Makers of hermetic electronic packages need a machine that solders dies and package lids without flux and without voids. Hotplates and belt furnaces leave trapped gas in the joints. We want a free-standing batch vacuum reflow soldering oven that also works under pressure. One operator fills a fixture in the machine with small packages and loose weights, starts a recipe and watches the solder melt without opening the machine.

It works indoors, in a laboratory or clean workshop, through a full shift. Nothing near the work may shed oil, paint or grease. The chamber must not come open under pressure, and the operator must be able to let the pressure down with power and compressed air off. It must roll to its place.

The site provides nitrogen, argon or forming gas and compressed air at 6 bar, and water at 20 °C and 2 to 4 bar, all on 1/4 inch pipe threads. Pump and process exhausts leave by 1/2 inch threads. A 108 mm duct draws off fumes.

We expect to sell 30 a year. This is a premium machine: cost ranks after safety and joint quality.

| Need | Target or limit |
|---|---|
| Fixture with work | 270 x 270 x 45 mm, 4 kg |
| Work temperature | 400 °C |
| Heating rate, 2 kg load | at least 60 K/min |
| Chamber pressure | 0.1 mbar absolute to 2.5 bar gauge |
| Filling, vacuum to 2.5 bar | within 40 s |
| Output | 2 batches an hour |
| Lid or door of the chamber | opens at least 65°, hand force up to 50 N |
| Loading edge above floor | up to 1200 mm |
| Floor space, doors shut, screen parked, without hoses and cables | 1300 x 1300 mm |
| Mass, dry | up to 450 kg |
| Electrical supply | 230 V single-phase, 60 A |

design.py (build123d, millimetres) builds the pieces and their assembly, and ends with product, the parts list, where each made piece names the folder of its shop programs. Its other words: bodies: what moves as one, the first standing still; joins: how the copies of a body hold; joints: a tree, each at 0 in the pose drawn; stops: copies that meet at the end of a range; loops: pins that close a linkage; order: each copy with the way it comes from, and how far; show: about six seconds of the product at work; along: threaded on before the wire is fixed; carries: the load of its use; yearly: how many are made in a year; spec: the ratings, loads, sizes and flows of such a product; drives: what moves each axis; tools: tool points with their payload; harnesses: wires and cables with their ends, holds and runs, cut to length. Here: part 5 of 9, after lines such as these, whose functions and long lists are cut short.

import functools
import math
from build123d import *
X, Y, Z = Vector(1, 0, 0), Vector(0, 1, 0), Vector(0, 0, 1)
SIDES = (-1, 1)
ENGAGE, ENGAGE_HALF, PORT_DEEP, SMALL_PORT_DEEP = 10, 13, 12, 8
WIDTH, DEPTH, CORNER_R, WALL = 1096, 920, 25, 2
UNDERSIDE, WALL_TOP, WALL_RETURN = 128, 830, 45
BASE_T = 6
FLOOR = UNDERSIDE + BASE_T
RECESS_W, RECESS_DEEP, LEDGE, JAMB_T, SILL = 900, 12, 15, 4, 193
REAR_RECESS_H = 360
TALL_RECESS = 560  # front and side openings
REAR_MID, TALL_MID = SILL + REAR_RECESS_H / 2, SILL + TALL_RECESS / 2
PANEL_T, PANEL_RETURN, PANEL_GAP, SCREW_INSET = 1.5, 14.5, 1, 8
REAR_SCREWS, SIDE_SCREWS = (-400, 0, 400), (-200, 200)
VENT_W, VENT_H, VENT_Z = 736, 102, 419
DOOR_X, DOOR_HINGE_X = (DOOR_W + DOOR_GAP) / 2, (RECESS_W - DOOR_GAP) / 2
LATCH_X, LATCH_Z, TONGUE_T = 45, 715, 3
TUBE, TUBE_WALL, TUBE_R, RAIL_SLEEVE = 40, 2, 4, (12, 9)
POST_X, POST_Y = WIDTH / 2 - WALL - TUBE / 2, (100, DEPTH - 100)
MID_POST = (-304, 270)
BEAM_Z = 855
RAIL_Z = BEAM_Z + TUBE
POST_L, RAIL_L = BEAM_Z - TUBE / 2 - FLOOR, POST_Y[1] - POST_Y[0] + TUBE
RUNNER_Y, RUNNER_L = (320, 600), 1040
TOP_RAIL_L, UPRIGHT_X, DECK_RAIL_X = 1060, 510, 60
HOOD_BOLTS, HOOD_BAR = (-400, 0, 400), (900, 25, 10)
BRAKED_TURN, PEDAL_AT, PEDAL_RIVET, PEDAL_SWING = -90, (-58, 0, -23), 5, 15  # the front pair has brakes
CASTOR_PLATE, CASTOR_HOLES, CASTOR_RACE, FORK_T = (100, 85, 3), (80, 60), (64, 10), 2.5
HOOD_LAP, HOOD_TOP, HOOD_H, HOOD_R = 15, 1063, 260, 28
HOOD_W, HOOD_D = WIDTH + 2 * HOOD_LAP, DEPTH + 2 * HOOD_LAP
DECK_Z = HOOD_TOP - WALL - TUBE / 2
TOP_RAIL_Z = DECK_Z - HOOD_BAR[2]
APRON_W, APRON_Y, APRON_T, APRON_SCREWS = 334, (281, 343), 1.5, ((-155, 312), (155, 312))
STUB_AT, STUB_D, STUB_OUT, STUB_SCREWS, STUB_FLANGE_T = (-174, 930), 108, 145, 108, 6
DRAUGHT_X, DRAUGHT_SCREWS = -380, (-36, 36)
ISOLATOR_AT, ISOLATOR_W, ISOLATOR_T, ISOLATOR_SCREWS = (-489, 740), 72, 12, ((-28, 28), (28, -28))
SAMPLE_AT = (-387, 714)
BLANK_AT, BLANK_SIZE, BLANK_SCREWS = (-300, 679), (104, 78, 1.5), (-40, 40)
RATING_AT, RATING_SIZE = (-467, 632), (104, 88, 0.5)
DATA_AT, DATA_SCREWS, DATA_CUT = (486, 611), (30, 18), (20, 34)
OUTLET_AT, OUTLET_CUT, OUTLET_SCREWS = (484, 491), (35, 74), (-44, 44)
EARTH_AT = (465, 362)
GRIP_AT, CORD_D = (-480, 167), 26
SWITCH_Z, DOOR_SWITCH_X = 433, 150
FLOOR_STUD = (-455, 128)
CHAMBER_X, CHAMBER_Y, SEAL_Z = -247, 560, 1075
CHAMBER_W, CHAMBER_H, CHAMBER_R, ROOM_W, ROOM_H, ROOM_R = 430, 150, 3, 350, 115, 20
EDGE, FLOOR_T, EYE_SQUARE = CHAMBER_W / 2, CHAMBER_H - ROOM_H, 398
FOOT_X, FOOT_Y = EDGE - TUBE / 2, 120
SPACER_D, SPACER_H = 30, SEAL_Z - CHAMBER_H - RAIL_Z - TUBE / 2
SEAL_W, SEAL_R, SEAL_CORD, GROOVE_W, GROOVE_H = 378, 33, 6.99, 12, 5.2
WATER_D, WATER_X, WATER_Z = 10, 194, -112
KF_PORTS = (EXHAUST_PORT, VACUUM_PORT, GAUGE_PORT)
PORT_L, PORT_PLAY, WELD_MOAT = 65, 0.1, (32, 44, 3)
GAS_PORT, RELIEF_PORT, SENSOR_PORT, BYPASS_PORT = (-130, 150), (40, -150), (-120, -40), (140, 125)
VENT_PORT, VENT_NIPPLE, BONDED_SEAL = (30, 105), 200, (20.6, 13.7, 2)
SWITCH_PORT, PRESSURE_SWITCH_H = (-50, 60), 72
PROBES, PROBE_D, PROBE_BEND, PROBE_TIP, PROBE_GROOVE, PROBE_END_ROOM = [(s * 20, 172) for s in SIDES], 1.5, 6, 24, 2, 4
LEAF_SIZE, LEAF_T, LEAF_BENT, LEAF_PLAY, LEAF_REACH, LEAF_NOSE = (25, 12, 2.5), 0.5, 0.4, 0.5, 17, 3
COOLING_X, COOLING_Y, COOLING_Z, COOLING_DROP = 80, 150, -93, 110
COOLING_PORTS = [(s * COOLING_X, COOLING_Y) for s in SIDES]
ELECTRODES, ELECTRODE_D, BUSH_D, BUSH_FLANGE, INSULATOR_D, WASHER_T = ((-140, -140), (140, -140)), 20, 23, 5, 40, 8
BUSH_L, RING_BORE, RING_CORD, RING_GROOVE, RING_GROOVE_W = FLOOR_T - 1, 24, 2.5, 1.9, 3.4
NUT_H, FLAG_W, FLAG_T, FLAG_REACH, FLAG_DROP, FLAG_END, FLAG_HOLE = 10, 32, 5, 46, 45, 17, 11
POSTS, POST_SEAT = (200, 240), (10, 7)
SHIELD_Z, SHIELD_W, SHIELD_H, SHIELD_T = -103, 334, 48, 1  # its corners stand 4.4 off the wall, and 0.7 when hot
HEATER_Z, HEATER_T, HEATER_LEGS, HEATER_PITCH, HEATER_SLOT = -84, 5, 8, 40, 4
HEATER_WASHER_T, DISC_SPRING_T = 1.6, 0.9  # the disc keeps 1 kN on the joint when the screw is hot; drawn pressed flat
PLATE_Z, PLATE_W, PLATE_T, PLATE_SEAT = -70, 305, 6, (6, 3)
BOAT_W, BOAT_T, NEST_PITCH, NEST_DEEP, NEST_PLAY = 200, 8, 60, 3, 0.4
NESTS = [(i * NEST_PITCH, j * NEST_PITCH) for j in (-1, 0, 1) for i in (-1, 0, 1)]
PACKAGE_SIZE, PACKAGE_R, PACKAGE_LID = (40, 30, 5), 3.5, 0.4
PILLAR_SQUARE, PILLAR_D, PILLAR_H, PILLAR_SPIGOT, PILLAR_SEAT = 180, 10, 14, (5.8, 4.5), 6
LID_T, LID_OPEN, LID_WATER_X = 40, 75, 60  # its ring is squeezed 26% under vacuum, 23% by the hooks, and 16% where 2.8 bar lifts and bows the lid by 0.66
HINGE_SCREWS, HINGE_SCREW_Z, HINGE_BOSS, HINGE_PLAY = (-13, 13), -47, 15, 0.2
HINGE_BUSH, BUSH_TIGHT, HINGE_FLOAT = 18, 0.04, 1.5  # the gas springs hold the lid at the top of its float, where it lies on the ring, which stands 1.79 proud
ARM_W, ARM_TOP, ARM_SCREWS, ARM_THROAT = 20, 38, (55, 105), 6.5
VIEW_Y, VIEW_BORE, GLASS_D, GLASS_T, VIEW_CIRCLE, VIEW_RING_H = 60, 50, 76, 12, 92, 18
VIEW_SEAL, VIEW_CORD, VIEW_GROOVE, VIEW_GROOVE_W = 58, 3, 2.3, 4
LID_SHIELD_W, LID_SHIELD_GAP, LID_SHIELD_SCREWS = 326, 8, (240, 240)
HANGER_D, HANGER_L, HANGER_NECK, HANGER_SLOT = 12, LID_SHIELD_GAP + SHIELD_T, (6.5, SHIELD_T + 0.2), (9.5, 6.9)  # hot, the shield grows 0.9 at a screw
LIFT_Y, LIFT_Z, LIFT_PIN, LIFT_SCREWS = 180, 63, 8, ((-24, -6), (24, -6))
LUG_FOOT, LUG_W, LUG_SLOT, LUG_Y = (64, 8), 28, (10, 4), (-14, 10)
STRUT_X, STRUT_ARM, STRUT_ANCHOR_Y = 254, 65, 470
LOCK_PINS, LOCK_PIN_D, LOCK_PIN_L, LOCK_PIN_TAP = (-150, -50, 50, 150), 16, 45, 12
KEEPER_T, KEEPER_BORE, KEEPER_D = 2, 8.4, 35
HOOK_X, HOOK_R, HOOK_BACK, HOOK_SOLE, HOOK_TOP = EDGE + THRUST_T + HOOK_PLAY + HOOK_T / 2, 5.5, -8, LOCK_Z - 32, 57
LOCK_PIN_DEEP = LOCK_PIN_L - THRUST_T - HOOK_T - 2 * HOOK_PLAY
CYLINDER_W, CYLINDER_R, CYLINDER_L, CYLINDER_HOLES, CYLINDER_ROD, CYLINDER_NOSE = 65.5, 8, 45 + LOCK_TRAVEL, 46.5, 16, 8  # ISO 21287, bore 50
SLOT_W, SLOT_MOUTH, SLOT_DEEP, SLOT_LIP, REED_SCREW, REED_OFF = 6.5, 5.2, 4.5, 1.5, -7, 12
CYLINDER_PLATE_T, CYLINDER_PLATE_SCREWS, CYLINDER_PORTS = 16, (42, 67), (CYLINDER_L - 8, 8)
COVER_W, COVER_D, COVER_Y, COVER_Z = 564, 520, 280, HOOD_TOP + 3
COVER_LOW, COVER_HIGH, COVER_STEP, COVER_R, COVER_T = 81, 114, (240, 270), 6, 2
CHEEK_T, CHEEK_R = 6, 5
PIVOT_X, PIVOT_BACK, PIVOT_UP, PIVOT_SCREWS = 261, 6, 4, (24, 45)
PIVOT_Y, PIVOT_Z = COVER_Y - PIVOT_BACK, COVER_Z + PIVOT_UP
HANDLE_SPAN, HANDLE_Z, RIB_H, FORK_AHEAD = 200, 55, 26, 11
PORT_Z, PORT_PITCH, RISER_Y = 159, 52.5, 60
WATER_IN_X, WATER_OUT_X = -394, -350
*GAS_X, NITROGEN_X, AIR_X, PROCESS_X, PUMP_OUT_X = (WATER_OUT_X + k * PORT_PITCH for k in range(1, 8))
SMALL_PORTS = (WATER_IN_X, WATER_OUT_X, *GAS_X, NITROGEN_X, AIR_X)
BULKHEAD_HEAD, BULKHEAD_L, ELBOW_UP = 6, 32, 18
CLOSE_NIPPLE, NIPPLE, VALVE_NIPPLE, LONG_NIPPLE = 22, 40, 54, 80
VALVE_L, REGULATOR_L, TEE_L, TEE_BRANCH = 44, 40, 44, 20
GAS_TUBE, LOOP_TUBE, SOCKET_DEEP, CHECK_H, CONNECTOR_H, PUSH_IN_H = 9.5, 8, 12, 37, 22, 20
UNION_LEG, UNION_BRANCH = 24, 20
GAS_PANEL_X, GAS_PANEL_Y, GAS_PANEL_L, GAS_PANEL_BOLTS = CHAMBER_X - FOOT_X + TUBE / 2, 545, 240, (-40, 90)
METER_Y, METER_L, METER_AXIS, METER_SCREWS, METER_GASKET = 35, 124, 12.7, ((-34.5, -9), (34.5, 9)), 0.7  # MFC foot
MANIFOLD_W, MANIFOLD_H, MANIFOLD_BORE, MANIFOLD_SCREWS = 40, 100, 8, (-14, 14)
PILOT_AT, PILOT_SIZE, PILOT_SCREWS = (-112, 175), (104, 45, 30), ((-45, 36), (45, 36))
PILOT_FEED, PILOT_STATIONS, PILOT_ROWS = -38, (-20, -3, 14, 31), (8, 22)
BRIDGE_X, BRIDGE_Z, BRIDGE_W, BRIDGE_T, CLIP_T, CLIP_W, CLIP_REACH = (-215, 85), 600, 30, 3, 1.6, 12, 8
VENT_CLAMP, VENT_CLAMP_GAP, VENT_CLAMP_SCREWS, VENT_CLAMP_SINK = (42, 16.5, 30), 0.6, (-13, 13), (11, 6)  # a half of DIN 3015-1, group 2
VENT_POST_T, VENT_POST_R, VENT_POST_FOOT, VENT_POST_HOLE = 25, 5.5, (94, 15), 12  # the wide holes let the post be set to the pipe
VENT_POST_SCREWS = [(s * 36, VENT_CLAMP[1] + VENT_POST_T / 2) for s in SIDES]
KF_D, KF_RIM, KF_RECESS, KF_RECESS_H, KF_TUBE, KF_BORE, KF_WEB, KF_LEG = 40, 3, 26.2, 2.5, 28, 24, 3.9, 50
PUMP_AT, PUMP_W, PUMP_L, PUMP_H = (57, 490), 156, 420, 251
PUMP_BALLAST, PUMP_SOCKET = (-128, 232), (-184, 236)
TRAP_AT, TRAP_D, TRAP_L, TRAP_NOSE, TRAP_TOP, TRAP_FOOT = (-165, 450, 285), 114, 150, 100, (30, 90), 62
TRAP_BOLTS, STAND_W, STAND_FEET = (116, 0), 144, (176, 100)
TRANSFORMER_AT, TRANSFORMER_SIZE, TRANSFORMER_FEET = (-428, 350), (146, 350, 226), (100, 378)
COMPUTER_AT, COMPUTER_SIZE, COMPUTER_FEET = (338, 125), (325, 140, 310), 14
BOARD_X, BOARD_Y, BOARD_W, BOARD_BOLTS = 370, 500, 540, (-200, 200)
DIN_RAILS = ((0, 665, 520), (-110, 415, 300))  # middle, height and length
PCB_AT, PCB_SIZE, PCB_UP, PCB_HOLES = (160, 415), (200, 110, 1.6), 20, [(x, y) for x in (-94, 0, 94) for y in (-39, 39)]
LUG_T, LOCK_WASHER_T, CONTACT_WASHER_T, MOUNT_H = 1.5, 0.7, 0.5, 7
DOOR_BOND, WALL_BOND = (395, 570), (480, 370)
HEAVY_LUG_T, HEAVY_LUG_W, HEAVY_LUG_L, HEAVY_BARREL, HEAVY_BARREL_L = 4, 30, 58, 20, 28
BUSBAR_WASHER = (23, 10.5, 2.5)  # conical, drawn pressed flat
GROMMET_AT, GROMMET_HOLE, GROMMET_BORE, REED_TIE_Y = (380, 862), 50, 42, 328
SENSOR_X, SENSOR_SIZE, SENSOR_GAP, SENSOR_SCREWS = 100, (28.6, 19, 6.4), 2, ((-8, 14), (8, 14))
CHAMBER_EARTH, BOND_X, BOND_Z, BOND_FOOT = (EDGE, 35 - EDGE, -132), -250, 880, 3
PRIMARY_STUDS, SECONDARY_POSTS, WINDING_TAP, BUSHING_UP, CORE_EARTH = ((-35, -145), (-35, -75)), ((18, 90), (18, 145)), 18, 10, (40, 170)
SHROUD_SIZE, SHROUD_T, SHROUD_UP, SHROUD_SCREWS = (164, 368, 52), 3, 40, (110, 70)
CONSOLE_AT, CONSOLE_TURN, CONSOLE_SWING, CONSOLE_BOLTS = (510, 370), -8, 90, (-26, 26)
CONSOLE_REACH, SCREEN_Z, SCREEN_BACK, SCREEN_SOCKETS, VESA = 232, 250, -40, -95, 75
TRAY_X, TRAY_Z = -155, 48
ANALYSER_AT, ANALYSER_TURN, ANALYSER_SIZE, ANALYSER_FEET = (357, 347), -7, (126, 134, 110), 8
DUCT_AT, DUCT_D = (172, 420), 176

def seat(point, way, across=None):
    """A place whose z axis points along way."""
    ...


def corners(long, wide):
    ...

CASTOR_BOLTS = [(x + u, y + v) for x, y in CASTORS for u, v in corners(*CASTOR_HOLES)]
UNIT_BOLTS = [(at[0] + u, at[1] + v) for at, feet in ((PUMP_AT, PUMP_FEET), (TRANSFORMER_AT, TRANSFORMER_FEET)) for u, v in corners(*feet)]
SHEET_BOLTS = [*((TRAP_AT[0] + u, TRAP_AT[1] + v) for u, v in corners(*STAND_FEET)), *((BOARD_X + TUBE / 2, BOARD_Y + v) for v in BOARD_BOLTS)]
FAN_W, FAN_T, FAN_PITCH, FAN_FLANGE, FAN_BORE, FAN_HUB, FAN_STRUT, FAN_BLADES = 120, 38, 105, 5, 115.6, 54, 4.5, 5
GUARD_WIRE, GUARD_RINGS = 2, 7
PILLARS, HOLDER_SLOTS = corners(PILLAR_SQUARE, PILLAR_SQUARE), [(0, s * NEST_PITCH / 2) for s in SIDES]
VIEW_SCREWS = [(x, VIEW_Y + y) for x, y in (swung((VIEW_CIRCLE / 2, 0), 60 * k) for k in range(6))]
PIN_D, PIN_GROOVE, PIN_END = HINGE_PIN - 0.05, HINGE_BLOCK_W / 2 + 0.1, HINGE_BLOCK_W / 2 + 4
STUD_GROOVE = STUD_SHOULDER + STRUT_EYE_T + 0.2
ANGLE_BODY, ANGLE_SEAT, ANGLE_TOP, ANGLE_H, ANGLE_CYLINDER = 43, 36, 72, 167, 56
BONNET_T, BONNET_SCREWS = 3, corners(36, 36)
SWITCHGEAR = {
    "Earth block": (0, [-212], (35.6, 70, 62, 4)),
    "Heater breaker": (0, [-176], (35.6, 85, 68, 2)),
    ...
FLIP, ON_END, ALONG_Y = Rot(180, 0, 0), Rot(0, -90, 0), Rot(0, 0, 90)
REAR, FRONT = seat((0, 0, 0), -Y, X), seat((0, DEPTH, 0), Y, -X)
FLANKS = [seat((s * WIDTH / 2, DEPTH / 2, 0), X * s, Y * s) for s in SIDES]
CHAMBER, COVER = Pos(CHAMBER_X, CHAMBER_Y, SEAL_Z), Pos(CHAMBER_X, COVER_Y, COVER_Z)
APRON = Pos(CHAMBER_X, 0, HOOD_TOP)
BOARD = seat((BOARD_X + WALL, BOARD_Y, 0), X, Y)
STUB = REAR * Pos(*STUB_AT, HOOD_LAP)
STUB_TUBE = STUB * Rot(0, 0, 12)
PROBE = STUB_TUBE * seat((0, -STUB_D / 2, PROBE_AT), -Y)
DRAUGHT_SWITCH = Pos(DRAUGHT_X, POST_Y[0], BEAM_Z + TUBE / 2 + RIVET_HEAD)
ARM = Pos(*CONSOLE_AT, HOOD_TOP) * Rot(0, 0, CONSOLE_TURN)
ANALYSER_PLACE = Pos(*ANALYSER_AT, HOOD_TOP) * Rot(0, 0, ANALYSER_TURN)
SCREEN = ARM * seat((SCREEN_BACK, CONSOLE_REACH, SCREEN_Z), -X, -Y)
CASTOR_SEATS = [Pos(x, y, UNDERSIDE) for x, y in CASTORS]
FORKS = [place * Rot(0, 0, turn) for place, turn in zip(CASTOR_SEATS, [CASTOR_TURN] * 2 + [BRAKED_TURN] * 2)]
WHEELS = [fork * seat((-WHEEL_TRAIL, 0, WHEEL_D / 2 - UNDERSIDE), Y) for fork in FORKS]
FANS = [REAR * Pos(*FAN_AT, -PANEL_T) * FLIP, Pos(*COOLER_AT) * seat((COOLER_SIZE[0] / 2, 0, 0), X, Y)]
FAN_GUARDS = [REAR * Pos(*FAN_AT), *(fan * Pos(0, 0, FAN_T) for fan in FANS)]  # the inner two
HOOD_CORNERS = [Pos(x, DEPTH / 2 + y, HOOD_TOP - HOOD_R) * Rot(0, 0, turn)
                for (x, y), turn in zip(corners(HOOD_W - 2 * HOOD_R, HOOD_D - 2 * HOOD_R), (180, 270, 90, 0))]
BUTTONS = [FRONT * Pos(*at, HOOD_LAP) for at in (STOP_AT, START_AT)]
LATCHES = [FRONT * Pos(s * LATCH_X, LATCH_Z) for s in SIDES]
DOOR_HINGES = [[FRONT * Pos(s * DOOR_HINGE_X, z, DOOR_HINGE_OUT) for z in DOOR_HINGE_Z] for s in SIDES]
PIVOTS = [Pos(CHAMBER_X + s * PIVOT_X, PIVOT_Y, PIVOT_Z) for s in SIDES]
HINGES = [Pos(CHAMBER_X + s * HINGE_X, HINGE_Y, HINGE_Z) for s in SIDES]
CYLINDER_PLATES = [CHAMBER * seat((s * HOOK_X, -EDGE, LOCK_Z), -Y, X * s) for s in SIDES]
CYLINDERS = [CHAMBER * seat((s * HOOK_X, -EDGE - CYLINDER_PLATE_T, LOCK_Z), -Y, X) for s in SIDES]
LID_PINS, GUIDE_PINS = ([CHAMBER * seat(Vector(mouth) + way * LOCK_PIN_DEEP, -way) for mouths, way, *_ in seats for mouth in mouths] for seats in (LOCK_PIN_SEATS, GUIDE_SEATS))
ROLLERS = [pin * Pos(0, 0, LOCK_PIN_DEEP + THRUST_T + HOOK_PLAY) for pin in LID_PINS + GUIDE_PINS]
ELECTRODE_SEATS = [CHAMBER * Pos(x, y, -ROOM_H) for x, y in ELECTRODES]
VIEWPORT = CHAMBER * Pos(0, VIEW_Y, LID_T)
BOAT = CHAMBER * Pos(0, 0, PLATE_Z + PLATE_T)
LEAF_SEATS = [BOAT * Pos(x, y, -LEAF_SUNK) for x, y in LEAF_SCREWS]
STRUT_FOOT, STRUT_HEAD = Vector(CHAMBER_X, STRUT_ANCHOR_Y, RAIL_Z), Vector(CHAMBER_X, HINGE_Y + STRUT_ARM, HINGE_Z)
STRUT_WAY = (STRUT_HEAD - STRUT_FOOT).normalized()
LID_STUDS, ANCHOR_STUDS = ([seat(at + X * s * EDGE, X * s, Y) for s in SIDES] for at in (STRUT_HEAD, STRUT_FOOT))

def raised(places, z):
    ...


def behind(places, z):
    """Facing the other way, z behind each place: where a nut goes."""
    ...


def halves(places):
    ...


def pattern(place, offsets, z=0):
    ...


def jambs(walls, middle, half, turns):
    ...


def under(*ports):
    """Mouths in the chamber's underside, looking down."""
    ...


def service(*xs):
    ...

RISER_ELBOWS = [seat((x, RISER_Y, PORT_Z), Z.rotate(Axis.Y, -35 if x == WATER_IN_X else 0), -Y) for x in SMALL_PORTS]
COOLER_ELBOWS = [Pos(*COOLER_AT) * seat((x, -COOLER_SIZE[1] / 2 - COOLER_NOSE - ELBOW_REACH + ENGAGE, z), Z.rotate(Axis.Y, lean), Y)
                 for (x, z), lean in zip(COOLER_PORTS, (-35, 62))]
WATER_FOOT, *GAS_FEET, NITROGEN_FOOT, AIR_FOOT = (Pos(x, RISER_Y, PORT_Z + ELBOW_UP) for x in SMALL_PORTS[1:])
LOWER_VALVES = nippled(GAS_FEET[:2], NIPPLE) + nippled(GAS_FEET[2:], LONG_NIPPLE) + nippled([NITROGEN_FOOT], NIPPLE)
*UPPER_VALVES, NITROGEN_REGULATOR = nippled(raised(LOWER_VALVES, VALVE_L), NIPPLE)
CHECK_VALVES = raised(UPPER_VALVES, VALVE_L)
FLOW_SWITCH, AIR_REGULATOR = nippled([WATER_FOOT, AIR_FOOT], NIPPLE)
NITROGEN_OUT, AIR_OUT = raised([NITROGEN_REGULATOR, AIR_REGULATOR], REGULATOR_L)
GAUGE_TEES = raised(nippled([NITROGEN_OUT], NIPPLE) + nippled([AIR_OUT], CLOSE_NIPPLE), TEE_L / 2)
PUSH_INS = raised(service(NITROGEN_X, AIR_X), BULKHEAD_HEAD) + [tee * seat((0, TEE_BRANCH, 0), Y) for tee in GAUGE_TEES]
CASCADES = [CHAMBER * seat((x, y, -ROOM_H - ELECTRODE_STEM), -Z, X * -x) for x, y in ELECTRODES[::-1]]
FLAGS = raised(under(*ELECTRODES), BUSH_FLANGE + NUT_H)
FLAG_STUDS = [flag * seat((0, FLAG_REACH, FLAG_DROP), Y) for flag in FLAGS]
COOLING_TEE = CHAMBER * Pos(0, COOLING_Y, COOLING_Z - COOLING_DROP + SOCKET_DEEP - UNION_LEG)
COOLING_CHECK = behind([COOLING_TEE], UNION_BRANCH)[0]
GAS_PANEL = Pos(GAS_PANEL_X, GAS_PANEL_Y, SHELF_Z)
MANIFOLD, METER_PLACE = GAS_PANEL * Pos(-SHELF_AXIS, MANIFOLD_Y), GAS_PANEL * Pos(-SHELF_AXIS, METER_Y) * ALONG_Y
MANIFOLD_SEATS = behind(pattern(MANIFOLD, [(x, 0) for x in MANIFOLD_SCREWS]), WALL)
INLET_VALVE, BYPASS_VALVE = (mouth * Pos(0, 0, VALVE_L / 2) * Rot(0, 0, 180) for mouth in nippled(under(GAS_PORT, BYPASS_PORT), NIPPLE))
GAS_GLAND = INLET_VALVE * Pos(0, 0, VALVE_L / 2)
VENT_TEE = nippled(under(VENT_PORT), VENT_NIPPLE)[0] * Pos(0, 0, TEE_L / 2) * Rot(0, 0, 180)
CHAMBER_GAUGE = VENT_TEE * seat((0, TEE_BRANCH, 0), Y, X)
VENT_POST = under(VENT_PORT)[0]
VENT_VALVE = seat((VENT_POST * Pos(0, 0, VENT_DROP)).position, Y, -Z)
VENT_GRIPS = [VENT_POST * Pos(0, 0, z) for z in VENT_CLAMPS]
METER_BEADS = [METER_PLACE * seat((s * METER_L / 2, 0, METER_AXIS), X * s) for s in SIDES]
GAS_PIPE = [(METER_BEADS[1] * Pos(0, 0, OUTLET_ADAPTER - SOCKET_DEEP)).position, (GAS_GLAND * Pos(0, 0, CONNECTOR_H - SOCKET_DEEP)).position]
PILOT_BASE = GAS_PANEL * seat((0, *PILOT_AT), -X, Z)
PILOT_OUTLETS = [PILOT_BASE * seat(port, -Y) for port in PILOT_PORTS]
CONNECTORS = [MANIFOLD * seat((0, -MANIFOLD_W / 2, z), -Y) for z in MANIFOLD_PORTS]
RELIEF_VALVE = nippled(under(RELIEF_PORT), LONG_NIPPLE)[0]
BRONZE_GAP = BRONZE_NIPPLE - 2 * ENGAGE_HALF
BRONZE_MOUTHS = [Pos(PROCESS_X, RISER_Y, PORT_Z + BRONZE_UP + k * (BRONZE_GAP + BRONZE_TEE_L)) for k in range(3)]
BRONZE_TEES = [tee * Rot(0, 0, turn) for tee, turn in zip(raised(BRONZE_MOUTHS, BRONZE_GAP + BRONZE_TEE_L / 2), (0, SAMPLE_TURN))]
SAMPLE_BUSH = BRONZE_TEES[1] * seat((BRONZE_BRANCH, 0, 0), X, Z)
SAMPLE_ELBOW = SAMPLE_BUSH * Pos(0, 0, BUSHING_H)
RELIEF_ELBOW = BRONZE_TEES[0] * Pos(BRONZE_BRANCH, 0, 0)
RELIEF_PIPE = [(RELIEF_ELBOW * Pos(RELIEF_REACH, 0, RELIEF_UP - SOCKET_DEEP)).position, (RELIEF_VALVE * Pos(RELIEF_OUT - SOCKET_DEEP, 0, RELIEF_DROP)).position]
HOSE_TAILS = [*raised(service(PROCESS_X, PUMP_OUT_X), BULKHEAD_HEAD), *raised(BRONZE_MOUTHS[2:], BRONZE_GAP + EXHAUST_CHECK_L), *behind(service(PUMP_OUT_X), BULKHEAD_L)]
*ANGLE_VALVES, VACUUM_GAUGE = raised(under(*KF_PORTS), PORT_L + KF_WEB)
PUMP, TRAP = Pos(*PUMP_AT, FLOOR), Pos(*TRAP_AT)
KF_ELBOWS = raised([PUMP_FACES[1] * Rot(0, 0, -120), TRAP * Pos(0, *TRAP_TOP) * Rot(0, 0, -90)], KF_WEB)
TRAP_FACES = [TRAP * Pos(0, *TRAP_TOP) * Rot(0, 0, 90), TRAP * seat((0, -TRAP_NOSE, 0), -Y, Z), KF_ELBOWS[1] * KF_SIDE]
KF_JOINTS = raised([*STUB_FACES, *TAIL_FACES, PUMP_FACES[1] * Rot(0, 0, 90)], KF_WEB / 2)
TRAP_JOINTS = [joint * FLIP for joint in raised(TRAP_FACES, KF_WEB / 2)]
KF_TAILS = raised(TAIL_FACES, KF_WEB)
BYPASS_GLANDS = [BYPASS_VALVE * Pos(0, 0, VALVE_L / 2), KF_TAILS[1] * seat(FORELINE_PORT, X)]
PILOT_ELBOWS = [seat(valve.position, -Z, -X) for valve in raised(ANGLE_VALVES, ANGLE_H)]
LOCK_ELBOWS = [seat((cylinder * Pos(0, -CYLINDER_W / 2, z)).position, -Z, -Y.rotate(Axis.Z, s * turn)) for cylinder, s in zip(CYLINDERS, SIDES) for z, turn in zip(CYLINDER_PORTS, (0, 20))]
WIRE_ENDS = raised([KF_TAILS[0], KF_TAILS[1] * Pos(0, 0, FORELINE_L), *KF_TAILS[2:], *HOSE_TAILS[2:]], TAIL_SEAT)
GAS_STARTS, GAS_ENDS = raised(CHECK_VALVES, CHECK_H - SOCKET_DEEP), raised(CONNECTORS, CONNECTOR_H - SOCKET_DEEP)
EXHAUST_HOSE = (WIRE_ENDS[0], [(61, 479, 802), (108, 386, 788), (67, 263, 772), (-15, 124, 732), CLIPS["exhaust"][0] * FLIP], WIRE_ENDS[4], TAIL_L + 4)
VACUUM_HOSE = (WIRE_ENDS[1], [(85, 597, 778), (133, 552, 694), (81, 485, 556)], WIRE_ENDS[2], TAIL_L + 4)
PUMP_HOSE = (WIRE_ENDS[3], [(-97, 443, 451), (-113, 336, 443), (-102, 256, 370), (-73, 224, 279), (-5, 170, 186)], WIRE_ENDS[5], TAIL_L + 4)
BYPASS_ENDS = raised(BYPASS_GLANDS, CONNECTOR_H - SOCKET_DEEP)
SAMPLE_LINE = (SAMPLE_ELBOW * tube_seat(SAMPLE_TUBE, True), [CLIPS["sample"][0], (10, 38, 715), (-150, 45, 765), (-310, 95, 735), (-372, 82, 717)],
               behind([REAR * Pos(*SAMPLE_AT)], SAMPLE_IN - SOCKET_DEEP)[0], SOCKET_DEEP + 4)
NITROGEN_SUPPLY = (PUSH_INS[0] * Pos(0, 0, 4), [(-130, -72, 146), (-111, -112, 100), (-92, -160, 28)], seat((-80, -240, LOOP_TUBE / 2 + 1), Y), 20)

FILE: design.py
DRAUGHT_TUBE = (PROBE * Pos(0, 0, 40), [(-145, -116, 748), (-170, -87, 710), (-215, -60, 710), (-333, -36, 738), (-412, -10, 778), (-426, -7, 825), (-402, 18, 882)],
                DRAUGHT_SWITCH * seat((0, -30, 18), -Y), 14)
CORD = (REAR * Pos(*GRIP_AT, -30), [(-480, -88, 138), (-480, -116, 80), (-480, -160, 26)], seat((-480, -290, CORD_D / 2 + 1), Y), 56)

PCB = BOARD * Pos(*PCB_AT, PCB_UP)
TRANSFORMER = Pos(*TRANSFORMER_AT, FLOOR)
PRIMARIES, SECONDARIES = (pattern(TRANSFORMER, places, TRANSFORMER_SIZE[2] + BUSHING_UP) for places in (PRIMARY_STUDS, SECONDARY_POSTS))
SHROUD_PILLARS = pattern(TRANSFORMER, corners(*SHROUD_SCREWS), TRANSFORMER_SIZE[2])
CORE_STUD = TRANSFORMER * seat((CORE_EARTH[0], -TRANSFORMER_SIZE[1] / 2, CORE_EARTH[1]), -Y)
HEAVY_LUGS = [seat(stud.position, Plane(stud).z_dir, out) for stud, out in zip(SECONDARIES + FLAG_STUDS, (X, X, -Z, -Z))]
EARTH_STUDS = [REAR * Pos(*EARTH_AT), Pos(*FLOOR_STUD, UNDERSIDE) * FLIP]
EARTH_SEATS = behind(EARTH_STUDS[:1], WALL) + behind(EARTH_STUDS[1:], BASE_T)
EARTH_NUTS = raised(EARTH_SEATS, LOCK_WASHER_T)
EARTH_LUGS = [*raised(EARTH_NUTS, 5.2), CHAMBER * seat(CHAMBER_EARTH, X)]
BOND_STUDS = [seat((BOND_X, POST_Y[1] + TUBE / 2, BEAM_Z), Y), seat((BOND_X, DEPTH + HOOD_LAP - WALL, BOND_Z), -Y)]  # frame, hood
ON_LUGS = raised([*EARTH_LUGS[:2], CORE_STUD, *PRIMARIES, *raised(BOND_STUDS, BOND_FOOT), EARTH_LUGS[2]], LUG_T)
STRAP_STUDS = [FRONT * Pos(s * x, z, -thick) * FLIP for (x, z), thick in ((WALL_BOND, WALL), (DOOR_BOND, PANEL_T)) for s in SIDES]  # front wall, then doors
ON_STRAPS = raised(STRAP_STUDS, BOND_FOOT + LUG_T)
REAR_SEATS = pattern(REAR, [(x, SILL + REAR_RECESS_H - SCREW_INSET) for x in REAR_SCREWS], PANEL_T - RECESS_DEEP)
SIDE_SEATS = [flank * Pos(x, TALL_MID + s * (TALL_RECESS / 2 - SCREW_INSET), PANEL_T - RECESS_DEEP) for flank in FLANKS for s in SIDES for x in SIDE_SCREWS]
COMPUTER_BACK = seat((COMPUTER_AT[0] - COMPUTER_SIZE[0] / 2, COMPUTER_AT[1], FLOOR + COMPUTER_FEET), -X, -Y)
# Rear panel, left and right side panels, left and right doors
SWITCH_TABS = [edge * Pos(13, 0, -RECESS_DEEP - JAMB_T) for edge in (
    REAR * Pos(-RECESS_W / 2, SWITCH_Z), FLANKS[0] * Pos(-TALL_RECESS / 2, SWITCH_Z), FLANKS[1] * Pos(TALL_RECESS / 2, SWITCH_Z) * Rot(0, 0, 180),
    *(FRONT * Pos(s * DOOR_SWITCH_X, SILL + TALL_RECESS) * Rot(0, 0, -90) for s in SIDES))]
GUARD_SWITCHES = [tab * Pos(17, 0, -WALL) for tab in SWITCH_TABS]
REED_SWITCHES = [cylinder * seat((s * side * CYLINDER_W / 2, 0, CYLINDER_L / 2 + REED_OFF * side), X * s * side, Z)
                 for cylinder, s in zip(CYLINDERS, SIDES) for side in (1, -1)]  # locked, unlocked
LID_SENSORS = [CHAMBER * seat((SENSOR_X, EDGE, s * SENSOR_GAP / 2), Y, X * -s) for s in SIDES]


def on_rail(name):
    rail, places, _ = SWITCHGEAR[name]
    return [BOARD * Pos(x, DIN_RAILS[rail][1]) for x in places]


def on_floor(y, *xs):
    return [Pos(x, y, FLOOR) for x in xs]


def on_post(k, face, *zs):
    x, y = SIDES[(k - 1) % 2] * POST_X, POST_Y[(k - 1) // 2]
    return f"Post-{k}", [seat(Vector(x, y, z) + face * TUBE / 2, face, Z) for z in zs]


# What each row is stuck on, and its places; the bundle runs along x of each mount
TIE_MOUNTS = {
    "bay": ("Base plate-1", [*on_floor(212, 310, 190, 60), *on_floor(140, -110, -215, -320), seat((-432, 65, FLOOR), Z, Y)]),
    "load": ("Base plate-1", on_floor(245, 270, 160, 30, -200)),
    "inlet": on_post(1, -Y, 330, 560), "outlet": on_post(2, -X, 680), "guard": on_post(3, X, 720, 430),
    "deck": on_post(4, -X, 400, 720), "sensors": on_post(4, -Y, 440, 700),
    "plate": ("Mounting plate-1", [seat((BOARD_X, 250, z), -X, Z) for z in (395, 240)]),
    "data": ("Rear wall-1", [seat((x, WALL, 690), Y, X) for x in (330, 220)]),
    "feed": ("Computer stay-1", [seat((BOARD_X - WALL, 140, z), -X, Z) for z in (620, 740)]),
    "stay": ("Computer stay-1", [seat((BOARD_X, 150, z), X, Z) for z in (720, 580)]),
    "earth": ("Computer stay-1", [seat((BOARD_X, 120, 490), X, Y)]),
    **{row: ("Computer-1", [seat((x, COMPUTER_AT[1] + COMPUTER_SIZE[1] / 2, z), Y, X) for x in (310, 210)]) for row, z in (("power", 270), ("link", 340))},
    "lid": ("Chamber-1", [CHAMBER * seat((SENSOR_X + 46, EDGE, -100), Y, Z)]),
    **{f"reeds {k}": (f"Chamber rail-{k}", [seat((CHAMBER_X + s * (FOOT_X + side * TUBE / 2), REED_TIE_Y, RAIL_Z), X * s * side, Z) for side in (1, -1)]) for k, s in enumerate(SIDES, 1)},
    "skirt": ("Hood-1", [seat((HOOD_W / 2, GROMMET_AT[0], 970), X, Z)]),
    "arm": ("Console arm-1", [ARM * seat((28, 200, 16), -Z, Y)]),
    "screen": ("Console arm-1", [ARM * seat((0, CONSOLE_REACH + 20, 72), Y, X)]),
    "rear guard": ("Rear wall-1", [seat((-470, WALL, 280), Y, Z)]),
}
MOUNT_ROWS = [row for row, (_, places) in TIE_MOUNTS.items() for _ in places]
GROMMET = seat((HOOD_W / 2, *GROMMET_AT), X)

AT = {
    # Frame
    "Base plate": [Pos(0, DEPTH / 2, UNDERSIDE)],
    "Runner": [Pos(0, y, UNDERSIDE - TUBE / 2) for y in RUNNER_Y],
    "Post": [Pos(s * POST_X, y, FLOOR + POST_L / 2) * ON_END for y in POST_Y for s in SIDES],
    "Cooler post": [Pos(*MID_POST, FLOOR + POST_L / 2) * ON_END],
    "Cross beam": [Pos(0, y, BEAM_Z) for y in POST_Y],
    "Middle beam": [Pos(CHAMBER_X, MID_POST[1], BEAM_Z)],
    "Chamber rail": [Pos(CHAMBER_X + s * FOOT_X, DEPTH / 2, RAIL_Z) * ALONG_Y for s in SIDES],
    "Rail sleeve": behind(ANCHOR_STUDS, 0),
    "Board rail": [Pos(BOARD_X + TUBE / 2, DEPTH / 2, RAIL_Z) * ALONG_Y],
    "Upright": [Pos(s * UPRIGHT_X, y, (BEAM_Z + TOP_RAIL_Z) / 2) * ON_END for y in POST_Y for s in SIDES],
    "Top rail": [Pos(0, y, TOP_RAIL_Z) for y in POST_Y],
    "Deck rail": [Pos(DECK_RAIL_X, DEPTH / 2, DECK_Z) * ALONG_Y],
    "Console rail": [Pos(CONSOLE_AT[0], DEPTH / 2, DECK_Z) * ALONG_Y],
    "Castor plate": CASTOR_SEATS[:2],
    "Castor fork": FORKS[:2],
    "Castor wheel": WHEELS[:2],
    "Braked castor plate": CASTOR_SEATS[2:],
    "Braked castor fork": FORKS[2:],
    "Braked castor wheel": WHEELS[2:],
    "Brake pedal": [fork * seat(PEDAL_AT, -Y, X) for fork in FORKS[2:]],
    "Castor bolt": [Pos(x, y, FLOOR) for x, y in CASTOR_BOLTS],
    "Castor nut": [Pos(x, y, UNDERSIDE - CASTOR_PLATE[2]) * FLIP for x, y in CASTOR_BOLTS],
    # Walls, panels and doors
    "Rear wall": [REAR],
    "Front wall": [FRONT],
    "Side wall": FLANKS,
    "Head jamb": jambs([REAR], REAR_MID, REAR_RECESS_H / 2, [0]),
    "Long jamb": jambs([REAR], REAR_MID, REAR_RECESS_H / 2, [180]) + jambs([FRONT], TALL_MID, TALL_RECESS / 2, [0, 180]),
    "Short jamb": jambs([REAR], REAR_MID, RECESS_W / 2, [90, 270]),
    "Tall jamb": jambs([FRONT], TALL_MID, RECESS_W / 2, [90, 270]) + jambs(FLANKS, TALL_MID, TALL_RECESS / 2, [90, 270]),
    "Side jamb": jambs(FLANKS, TALL_MID, TALL_RECESS / 2, [0, 180]),
    "Switch tab": SWITCH_TABS,
    "Clip bridge": [Pos(0, 0, BRIDGE_Z)],
    "Panel switch": GUARD_SWITCHES,
    "Panel switch screw": [place for tab in SWITCH_TABS for place in pattern(tab, [(17, -11), (17, 11)])],
    "Rear panel": [REAR * Pos(0, REAR_MID)],
    "Vent mesh": [REAR * Pos(0, VENT_Z, -PANEL_T)],
    "Rear panel screw": raised(REAR_SEATS, CONTACT_WASHER_T),
    "Fan frame": FANS,
    "Fan rotor": FANS,
    "Fan guard": FAN_GUARDS,
    "Fan screw": [place for guard in FAN_GUARDS for place in pattern(guard, corners(FAN_PITCH, FAN_PITCH), GUARD_WIRE)],
    "Fan nut": [place for flange in (FANS[0], *behind(FAN_GUARDS[1:], 0)) for place in pattern(flange, corners(FAN_PITCH, FAN_PITCH), FAN_FLANGE)],
    "Side panel": [flank * Pos(0, TALL_MID) for flank in FLANKS],
    "Side panel screw": raised(SIDE_SEATS, CONTACT_WASHER_T),
    "Contact washer": REAR_SEATS + SIDE_SEATS,
    "Left door": [FRONT * Pos(-DOOR_X, TALL_MID)],
    "Right door": [FRONT * Pos(DOOR_X, TALL_MID)],
    "Left hinge pin": DOOR_HINGES[0],
    "Left hinge socket": DOOR_HINGES[0],
    "Right hinge pin": DOOR_HINGES[1],
    "Right hinge socket": DOOR_HINGES[1],
    "Latch housing": LATCHES,
    "Latch cam": LATCHES,
    "Latch tongue": raised(LATCHES, -RECESS_DEEP - JAMB_T),
    "Tongue screw": behind(LATCHES, RECESS_DEEP + JAMB_T + TONGUE_T),
    "Latch nut": behind(LATCHES, PANEL_T),
    # Rear wall fittings
    "Isolator plate": [REAR * Pos(*ISOLATOR_AT)],
    "Isolator knob": [REAR * Pos(*ISOLATOR_AT)],
    "Isolator body": [REAR * Pos(*ISOLATOR_AT)],
    "Isolator screw": pattern(REAR * Pos(*ISOLATOR_AT), ISOLATOR_SCREWS, ISOLATOR_T - 4),
    "Sample port": [REAR * Pos(*SAMPLE_AT)],
    "Blanking plate": [REAR * Pos(*BLANK_AT)],
    "Blanking screw": pattern(REAR * Pos(*BLANK_AT), [(x, 0) for x in BLANK_SCREWS], BLANK_SIZE[2]),
    "Rating plate": [REAR * Pos(*RATING_AT)],
    "Data socket": [REAR * Pos(*DATA_AT)],
    "Data socket screw": pattern(REAR * Pos(*DATA_AT), corners(*DATA_SCREWS), 4),
    "Service outlet": [REAR * Pos(*OUTLET_AT)],
    "Outlet screw": pattern(REAR * Pos(*OUTLET_AT), [(0, y) for y in OUTLET_SCREWS]),
    "Earth stud": EARTH_STUDS,
    "Earth nut": EARTH_NUTS,
    "Cord grip": [REAR * Pos(*GRIP_AT)],
    "Grip mesh": [Pos(CORD[0].position)],
    "Grip nut": behind([REAR * Pos(*GRIP_AT)], WALL),
    "Supply cord": [Pos(CORD[0].position)],
    # Hood
    "Hood": [Pos(0, DEPTH / 2, HOOD_TOP)],
    "Hood corner": HOOD_CORNERS,
    "Hood cap": HOOD_CORNERS,
    "Hood bar": [Pos(0, y, HOOD_TOP - WALL) for y in POST_Y],
    "Hood bolt": [Pos(x, y, TOP_RAIL_Z + TUBE / 2 - TUBE_WALL) * FLIP for y in POST_Y for x in HOOD_BOLTS],
    "Hinge apron": [APRON],
    "Apron screw": pattern(APRON, APRON_SCREWS, APRON_T),
    "Exhaust tube": [STUB_TUBE],
    "Exhaust flange": raised([STUB], -WALL),
    "Exhaust screw": pattern(STUB, corners(STUB_SCREWS, STUB_SCREWS)),
    "Draught probe": [PROBE],
    "Probe nut": behind([PROBE], WALL + 0.55),  # its corners bear in the bore
    "Draught tube": [Pos(DRAUGHT_TUBE[0].position)],
    "Draught switch": [DRAUGHT_SWITCH],
    "Draught switch screw": pattern(DRAUGHT_SWITCH, [(x, 0) for x in DRAUGHT_SCREWS], 2),
    "Stop button body": BUTTONS[:1],
    "Stop button head": BUTTONS[:1],
    "Start button": BUTTONS[1:],
    "Button nut": behind(BUTTONS, WALL),
    # Lid cover
    "Cover": [COVER],
    "Left cheek": [COVER * Pos(CHEEK_T - COVER_W / 2, 0)],
    "Right cheek": [COVER * Pos(COVER_W / 2 - CHEEK_T, 0)],
    "Cover fork": [CHAMBER * Pos(0, LIFT_Y, LIFT_Z)],
    "Cover rib": [COVER * seat((0, CHAMBER_Y + LIFT_Y + FORK_AHEAD - COVER_Y, COVER_HIGH - COVER_T - RIB_H / 2), Y, X), COVER * seat((0, COVER_D - COVER_T, HANDLE_Z), -Y, X)],
    "Cover window": [Pos(CHAMBER_X, CHAMBER_Y + VIEW_Y, COVER_Z + COVER_HIGH - COVER_T)],
    "Cover handle": [COVER * seat((0, COVER_D, HANDLE_Z), Y, X)],
    "Handle screw": [COVER * seat((s * HANDLE_SPAN / 2, COVER_D - COVER_T - CHEEK_T, HANDLE_Z), -Y) for s in SIDES],
    "Pivot foot": PIVOTS,
    "Pivot leaf": PIVOTS,
    "Pivot nut": behind(PIVOTS, PIVOT_Z - HOOD_TOP + WALL),
    "Pivot screw": [COVER * seat((s * PIVOT_X, 0, z), -Y) for s in SIDES for z in PIVOT_SCREWS],
    # Console, and what rests on the hood
    "Console base": [Pos(*CONSOLE_AT, HOOD_TOP)],
    "Console arm": [ARM],
    "Keyboard tray": [ARM],
    "Console bolt": [Pos(CONSOLE_AT[0], CONSOLE_AT[1] + y, DECK_Z + TUBE / 2 - TUBE_WALL) * FLIP for y in CONSOLE_BOLTS],
    "Screen": [SCREEN],
    "Screen glass": [SCREEN],
    "Screen screw": behind(pattern(SCREEN, corners(VESA, VESA)), 3),
    "Keyboard": [ARM * Pos(TRAY_X, CONSOLE_REACH, TRAY_Z)],
    "Analyser": raised([ANALYSER_PLACE], ANALYSER_FEET),
    "Analyser foot": pattern(ANALYSER_PLACE, corners(94, 106)),
    "Duct elbow": [Pos(*DUCT_AT, HOOD_TOP)],
    # Chamber and hot zone
    "Chamber": [CHAMBER],
    "Chamber spacer": pattern(CHAMBER, corners(2 * FOOT_X, 2 * FOOT_Y), -CHAMBER_H - SPACER_H),
    "Chamber bolt": raised(under(*corners(2 * FOOT_X, 2 * FOOT_Y)), SPACER_H + TUBE_WALL) + pattern(VENT_POST, VENT_POST_SCREWS, VENT_POST_FOOT[1]),
    "Lid seal": raised([CHAMBER], SEAL_CORD / 2 - GROOVE_H),
    "Port stub": behind(under(*KF_PORTS), -PORT_L),
    "Pipe plug": [*(CHAMBER * seat((EDGE, WATER_X, z), X) for z in (WATER_Z, LID_T / 2)), MANIFOLD * Pos(0, 0, MANIFOLD_H)],
    "Electrode": ELECTRODE_SEATS,
    "Electrode bush": raised(ELECTRODE_SEATS, -FLOOR_T),
    "Electrode washer": ELECTRODE_SEATS,
    "Electrode nut": raised(under(*ELECTRODES), BUSH_FLANGE) + raised(FLAGS, FLAG_T),
    "Electrode flag": FLAGS,
    "Flag stud": FLAG_STUDS,
    "Flag washer": raised(FLAG_STUDS, HEAVY_LUG_T),
    "Flag nut": raised(FLAG_STUDS, HEAVY_LUG_T + BUSBAR_WASHER[2]),
    "Cascade": CASCADES,
    "Electrode seal": raised(ELECTRODE_SEATS, WASHER_T - RING_GROOVE + RING_CORD / 2),
    "Washer seal": raised(ELECTRODE_SEATS, RING_GROOVE - RING_CORD / 2),
    "Washer collar": ELECTRODE_SEATS,
    "Ceramic post": pattern(CHAMBER, corners(*POSTS), -ROOM_H),
    "Floor shield": [CHAMBER * Pos(0, 0, SHIELD_Z) * Rot(0, 180, 0)],
    "Cooling tube": pattern(CHAMBER, COOLING_PORTS, COOLING_Z),
    "Cooling foot": pattern(CHAMBER, [(x, -y) for x, y in COOLING_PORTS], COOLING_Z),
    "Cooling gland": under(*COOLING_PORTS),
    "Cooling elbow": [COOLING_TEE * seat((s * COOLING_X, 0, 0), Z, X * -s) for s in SIDES],
    "Cooling link": [COOLING_TEE * seat((s * (UNION_LEG - SOCKET_DEEP), 0, 0), X * s) for s in SIDES],
    "Cooling tee": [COOLING_TEE],
    "Cooling check valve": [COOLING_CHECK],
    "Heater": raised([CHAMBER], HEATER_Z),
    "Heater washer": pattern(CHAMBER, ELECTRODES, HEATER_Z + HEATER_T),
    "Heater disc": pattern(CHAMBER, ELECTRODES, HEATER_Z + HEATER_T + HEATER_WASHER_T),
    "Heater screw": pattern(CHAMBER, ELECTRODES, HEATER_Z + HEATER_T + HEATER_WASHER_T + DISC_SPRING_T),
    "Work plate": raised([CHAMBER], PLATE_Z),
    "Boat": [BOAT],
    "Package": pattern(BOAT, NESTS, BOAT_T - NEST_DEEP),
    "Boat pillar": pattern(BOAT, PILLARS, BOAT_T),
    "Weight holder": raised([BOAT], BOAT_T + PILLAR_H),
    "Weight": pattern(BOAT, NESTS, BOAT_T - NEST_DEEP + PACKAGE_SIZE[2] + PACKAGE_LID),
    "Thermocouple": pattern(CHAMBER, PROBES, -CHAMBER_H),
    "Probe leaf": [place * Rot(0, 0, turn) for place, turn in zip(LEAF_SEATS, (180, 0))],
    "Leaf screw": raised(LEAF_SEATS, LEAF_T),
    "Probe gland": under(*PROBES),
    "Bonded seal": under(SENSOR_PORT, SWITCH_PORT),
    "Pressure transmitter": raised(under(SENSOR_PORT), BONDED_SEAL[2]),
    "Pressure switch": raised(under(SWITCH_PORT), BONDED_SEAL[2]),
    "Vacuum gauge": [VACUUM_GAUGE],
    # Lid, hinges and locks
    "Lid": [CHAMBER],
    "Lid shield": raised([CHAMBER], -LID_SHIELD_GAP),
    "Shield spacer": pattern(CHAMBER, corners(*LID_SHIELD_SCREWS), -HANGER_L),
    "Shield washer": behind(pattern(CHAMBER, corners(*LID_SHIELD_SCREWS)), HANGER_L),
    "Shield screw": behind(pattern(CHAMBER, corners(*LID_SHIELD_SCREWS)), HANGER_L + 1),
    "Viewport seal": raised([VIEWPORT], VIEW_CORD / 2 - VIEW_GROOVE),
    "Viewport glass": [VIEWPORT],
    "Viewport cushion": raised([VIEWPORT], GLASS_T),
    "Viewport ring": [VIEWPORT],
    "Viewport screw": pattern(CHAMBER, VIEW_SCREWS, LID_T + VIEW_RING_H),
    "Hinge block": HINGES,
    "Hinge block screw": [hinge * seat((x, -HINGE_BOSS, HINGE_SCREW_Z), -Y) for hinge in HINGES for x in HINGE_SCREWS],
    "Lid arm": HINGES,
    "Lid arm screw": [hinge * Pos(0, y, ARM_TOP) for hinge in HINGES for y in ARM_SCREWS],
    "Hinge bush": [hinge * seat((ARM_W / 2, 0, -HINGE_FLOAT / 2), -X, Z) for hinge in HINGES],
    "Hinge pin": [hinge * seat((0, 0, 0), X) for hinge in HINGES],
    "Hinge clip": [hinge * seat((s * PIN_GROOVE, 0, 0), X * s, -Z) for hinge in HINGES for s in SIDES],
    "Lid stud": LID_STUDS,
    "Anchor stud": ANCHOR_STUDS,
    "Anchor nut": behind(ANCHOR_STUDS, TUBE),
    "Stud clip": raised(LID_STUDS + ANCHOR_STUDS, STUD_GROOVE),
    "Gas spring tube": [seat(STRUT_HEAD + X * s * STRUT_X, X, STRUT_WAY) for s in SIDES],
    "Gas spring rod": [seat(STRUT_FOOT + X * s * STRUT_X, X, STRUT_WAY) for s in SIDES],
    "Lift lug": [CHAMBER * Pos(0, LIFT_Y, LID_T)],
    "Lift pin": [CHAMBER * seat((-LUG_W / 2, LIFT_Y, LIFT_Z), X)],
    "Lift lug screw": pattern(CHAMBER * Pos(0, LIFT_Y), LIFT_SCREWS, LID_T + LUG_FOOT[1]),
    "Lock pin": LID_PINS,
    "Lock roller": ROLLERS,
    "Roller bush": ROLLERS,
    "Hook bar": [CHAMBER * Pos(s * HOOK_X, 0) for s in SIDES],
    "Guide pin": GUIDE_PINS,
    "Thrust washer": raised(LID_PINS + GUIDE_PINS, LOCK_PIN_DEEP),
    "Keeper washer": raised(LID_PINS + GUIDE_PINS, LOCK_PIN_L),
    "Keeper bolt": raised(LID_PINS + GUIDE_PINS, LOCK_PIN_L + KEEPER_T),
    "Cylinder plate": CYLINDER_PLATES,
    "Cylinder plate screw": [plate * Pos(-x, 0, CYLINDER_PLATE_T) for plate in CYLINDER_PLATES for x in CYLINDER_PLATE_SCREWS],
    "Lock cylinder": CYLINDERS,
    "Lock rod": CYLINDERS,
    "Lock stud": behind(CYLINDERS, CYLINDER_NOSE),
    "Cylinder screw": [place for cylinder in CYLINDERS for place in pattern(cylinder, corners(CYLINDER_HOLES, CYLINDER_HOLES), CYLINDER_L)],
    # Vacuum and exhaust
    "Angle valve body": ANGLE_VALVES,
    "Angle valve actuator": ANGLE_VALVES,
    "Angle valve poppet": ANGLE_VALVES,
    "Bonnet screw": [place for valve in ANGLE_VALVES for place in behind(pattern(valve, BONNET_SCREWS, ANGLE_TOP), BONNET_T)],
    "Centering ring": KF_JOINTS + TRAP_JOINTS,
    "Centering seal": KF_JOINTS + TRAP_JOINTS,
    "Overpressure ring": raised(KF_JOINTS[:len(KF_PORTS) + 1], -KF_WEB / 2),  # the stubs, and the exhaust valve's outlet
    "KF clamp": halves(KF_JOINTS),
    "KF clamp bolt": KF_JOINTS,
    "Trap clamp": halves(TRAP_JOINTS),
    "Trap clamp bolt": TRAP_JOINTS,
    "KF hose tail": KF_TAILS[:1] + KF_TAILS[2:],
    "Foreline tail": KF_TAILS[1:2],
    "Bypass nipple": raised(under(BYPASS_PORT), -ENGAGE),
    "Bypass valve": [BYPASS_VALVE],
    "Bypass coil": [BYPASS_VALVE],
    "Bypass gland": BYPASS_GLANDS,

    "Bypass tube": [Pos(BYPASS_ENDS[0].position)],
    "KF elbow": KF_ELBOWS,
    "Pump": [PUMP],
    "Pump cover": [PUMP],
    "Pump plug": [PUMP * seat((-PUMP_W / 2, *PUMP_SOCKET), -X, -Y)],
    "Unit bolt": [Pos(x, y, FLOOR + 4) for x, y in UNIT_BOLTS],
    "Trap": [TRAP],
    "Trap adapter": raised(TRAP_FACES[1:], KF_WEB),
    "Trap tail": raised(TRAP_FACES[1:], KF_WEB + 26),
    "Trap stand": [Pos(*TRAP_AT[:2], FLOOR)],
    "Trap bolt": behind(pattern(TRAP, corners(*TRAP_BOLTS)[:2]), TRAP_FOOT + WALL),
    "Trap nut": pattern(TRAP, corners(*TRAP_BOLTS)[:2], 3 - TRAP_FOOT),
    "Floor screw": [Pos(x, y, FLOOR + WALL) for x, y in SHEET_BOLTS],
    "Exhaust hose": [Pos(EXHAUST_HOSE[0].position)],
    "Vacuum hose": [Pos(VACUUM_HOSE[0].position)],
    "Pump hose": [Pos(PUMP_HOSE[0].position)],
    "Hose clip": WIRE_ENDS,
    "Exhaust bulkhead": service(PROCESS_X, PUMP_OUT_X),
    "Exhaust bulkhead nut": behind(service(PROCESS_X, PUMP_OUT_X), WALL),
    "Hose tail": HOSE_TAILS,
    "Bronze elbow": [seat((PROCESS_X, RISER_Y, PORT_Z), Z, -Y)],
    "Bronze nipple": raised(BRONZE_MOUTHS, -ENGAGE_HALF),
    "Bronze tee": BRONZE_TEES,
    "Reducing bush": [SAMPLE_BUSH],
    "Sample elbow": [SAMPLE_ELBOW],
    "Sample tube": [Pos(SAMPLE_LINE[0].position)],
    "Exhaust check valve": raised(BRONZE_MOUTHS[2:], BRONZE_GAP),
    "Relief valve": [RELIEF_VALVE],
    "Relief elbow": [RELIEF_ELBOW],
    "Relief pipe": [Pos(RELIEF_PIPE[0])],
    "Vent pipe": raised(under(VENT_PORT), -ENGAGE),
    "Vent tee": [VENT_TEE],
    "Chamber gauge": [CHAMBER_GAUGE],
    "Chamber dial": [CHAMBER_GAUGE],
    "Vent nipple": raised(VENT_GRIPS, -VALVE_NIPPLE / 2),
    "Vent valve": [VENT_VALVE],
    "Vent lever": [VENT_VALVE * Rot(0, 0, -90)],
    "Vent silencer": raised(VENT_GRIPS[1:], VALVE_NIPPLE / 2 - ENGAGE),
    "Vent post": [VENT_POST],
    "Vent clamp": [grip * Rot(0, 0, turn) for turn in (0, 180) for grip in VENT_GRIPS],
    "Vent clamp screw": [grip * seat((x, VENT_CLAMP_SINK[1] - VENT_CLAMP[1], 0), -Y) for grip in VENT_GRIPS for x in VENT_CLAMP_SCREWS],
    # Gas, air and water
    "Bulkhead": service(*SMALL_PORTS),
    "Bulkhead nut": behind([*service(*SMALL_PORTS), REAR * Pos(*SAMPLE_AT)], WALL),
    "Street elbow": RISER_ELBOWS + COOLER_ELBOWS,
    "Nipple": raised([WATER_FOOT, *GAS_FEET[:2], NITROGEN_FOOT, AIR_FOOT, *raised(LOWER_VALVES, VALVE_L), NITROGEN_OUT], -ENGAGE),
    "Close nipple": raised([AIR_OUT], -ENGAGE),
    "Long nipple": raised(GAS_FEET[2:], -ENGAGE),
    "Valve nipple": raised(service(WATER_IN_X, WATER_OUT_X), BULKHEAD_HEAD - ENGAGE),
    "Relief nipple": raised(under(RELIEF_PORT), -ENGAGE),
    "Solenoid valve": raised(LOWER_VALVES + UPPER_VALVES, VALVE_L / 2),
    "Solenoid coil": [valve * Rot(0, 180 * (k < len(GAS_X)), 0) for k, valve in enumerate(raised(LOWER_VALVES + UPPER_VALVES, VALVE_L / 2))],  # the lower of a pair has its outlet downward
    "Check valve": CHECK_VALVES,
    "Gas tube one": [Pos(GAS_STARTS[0].position)],
    "Gas tube two": [Pos(GAS_STARTS[1].position)],
    "Gas tube three": [Pos(GAS_STARTS[2].position)],
    "Gas manifold": [MANIFOLD],
    "Tube connector": CONNECTORS,
    "Gas panel": [GAS_PANEL],
    "Gas panel bolt": [seat((GAS_PANEL_X - TUBE_WALL, GAS_PANEL_Y + y, RAIL_Z), -X) for y in GAS_PANEL_BOLTS],
    "Gas panel nut": [seat((GAS_PANEL_X + WALL, GAS_PANEL_Y + y, RAIL_Z), X) for y in GAS_PANEL_BOLTS],
    "Manifold screw": raised(MANIFOLD_SEATS, 1),
    "Manifold washer": MANIFOLD_SEATS,
    "Flow controller block": [METER_PLACE],
    "Flow controller case": [METER_PLACE],
    "Flow controller screw": behind(pattern(METER_PLACE, METER_SCREWS), WALL),
    "Face seal gasket": METER_BEADS,
    "Inlet adapter": METER_BEADS[:1],
    "Outlet adapter": METER_BEADS[1:],
    "Gas pipe": [Pos(GAS_PIPE[0])],
    "Gas gland": [GAS_GLAND],
    "Inlet nipple": raised(under(GAS_PORT), -ENGAGE),
    "Inlet valve": [INLET_VALVE],
    "Inlet coil": [INLET_VALVE],
    "Pilot base": [PILOT_BASE],
    "Pilot valve": pattern(PILOT_BASE, [(x, 0) for x in PILOT_STATIONS], PILOT_SIZE[2]),
    "Pilot screw": pattern(PILOT_BASE, PILOT_SCREWS, PILOT_SIZE[2]),
    "Silencer": [PILOT_BASE * seat(Vector(PILOT_SIZE) / 2, X)],
    "Pilot fitting": PILOT_OUTLETS,
    "Pilot elbow": PILOT_ELBOWS,
    "Lock elbow": LOCK_ELBOWS,
    "Regulator": raised([NITROGEN_REGULATOR, AIR_REGULATOR], REGULATOR_L / 2),
    "Gauge tee": GAUGE_TEES,
    "Gauge": raised(GAUGE_TEES, TEE_L / 2),
    "Gauge dial": raised(GAUGE_TEES, TEE_L / 2),
    "Push in fitting": PUSH_INS,
    "Push in collar": PUSH_INS,
    "Nitrogen tube": [Pos(NITROGEN_SUPPLY[0].position)],
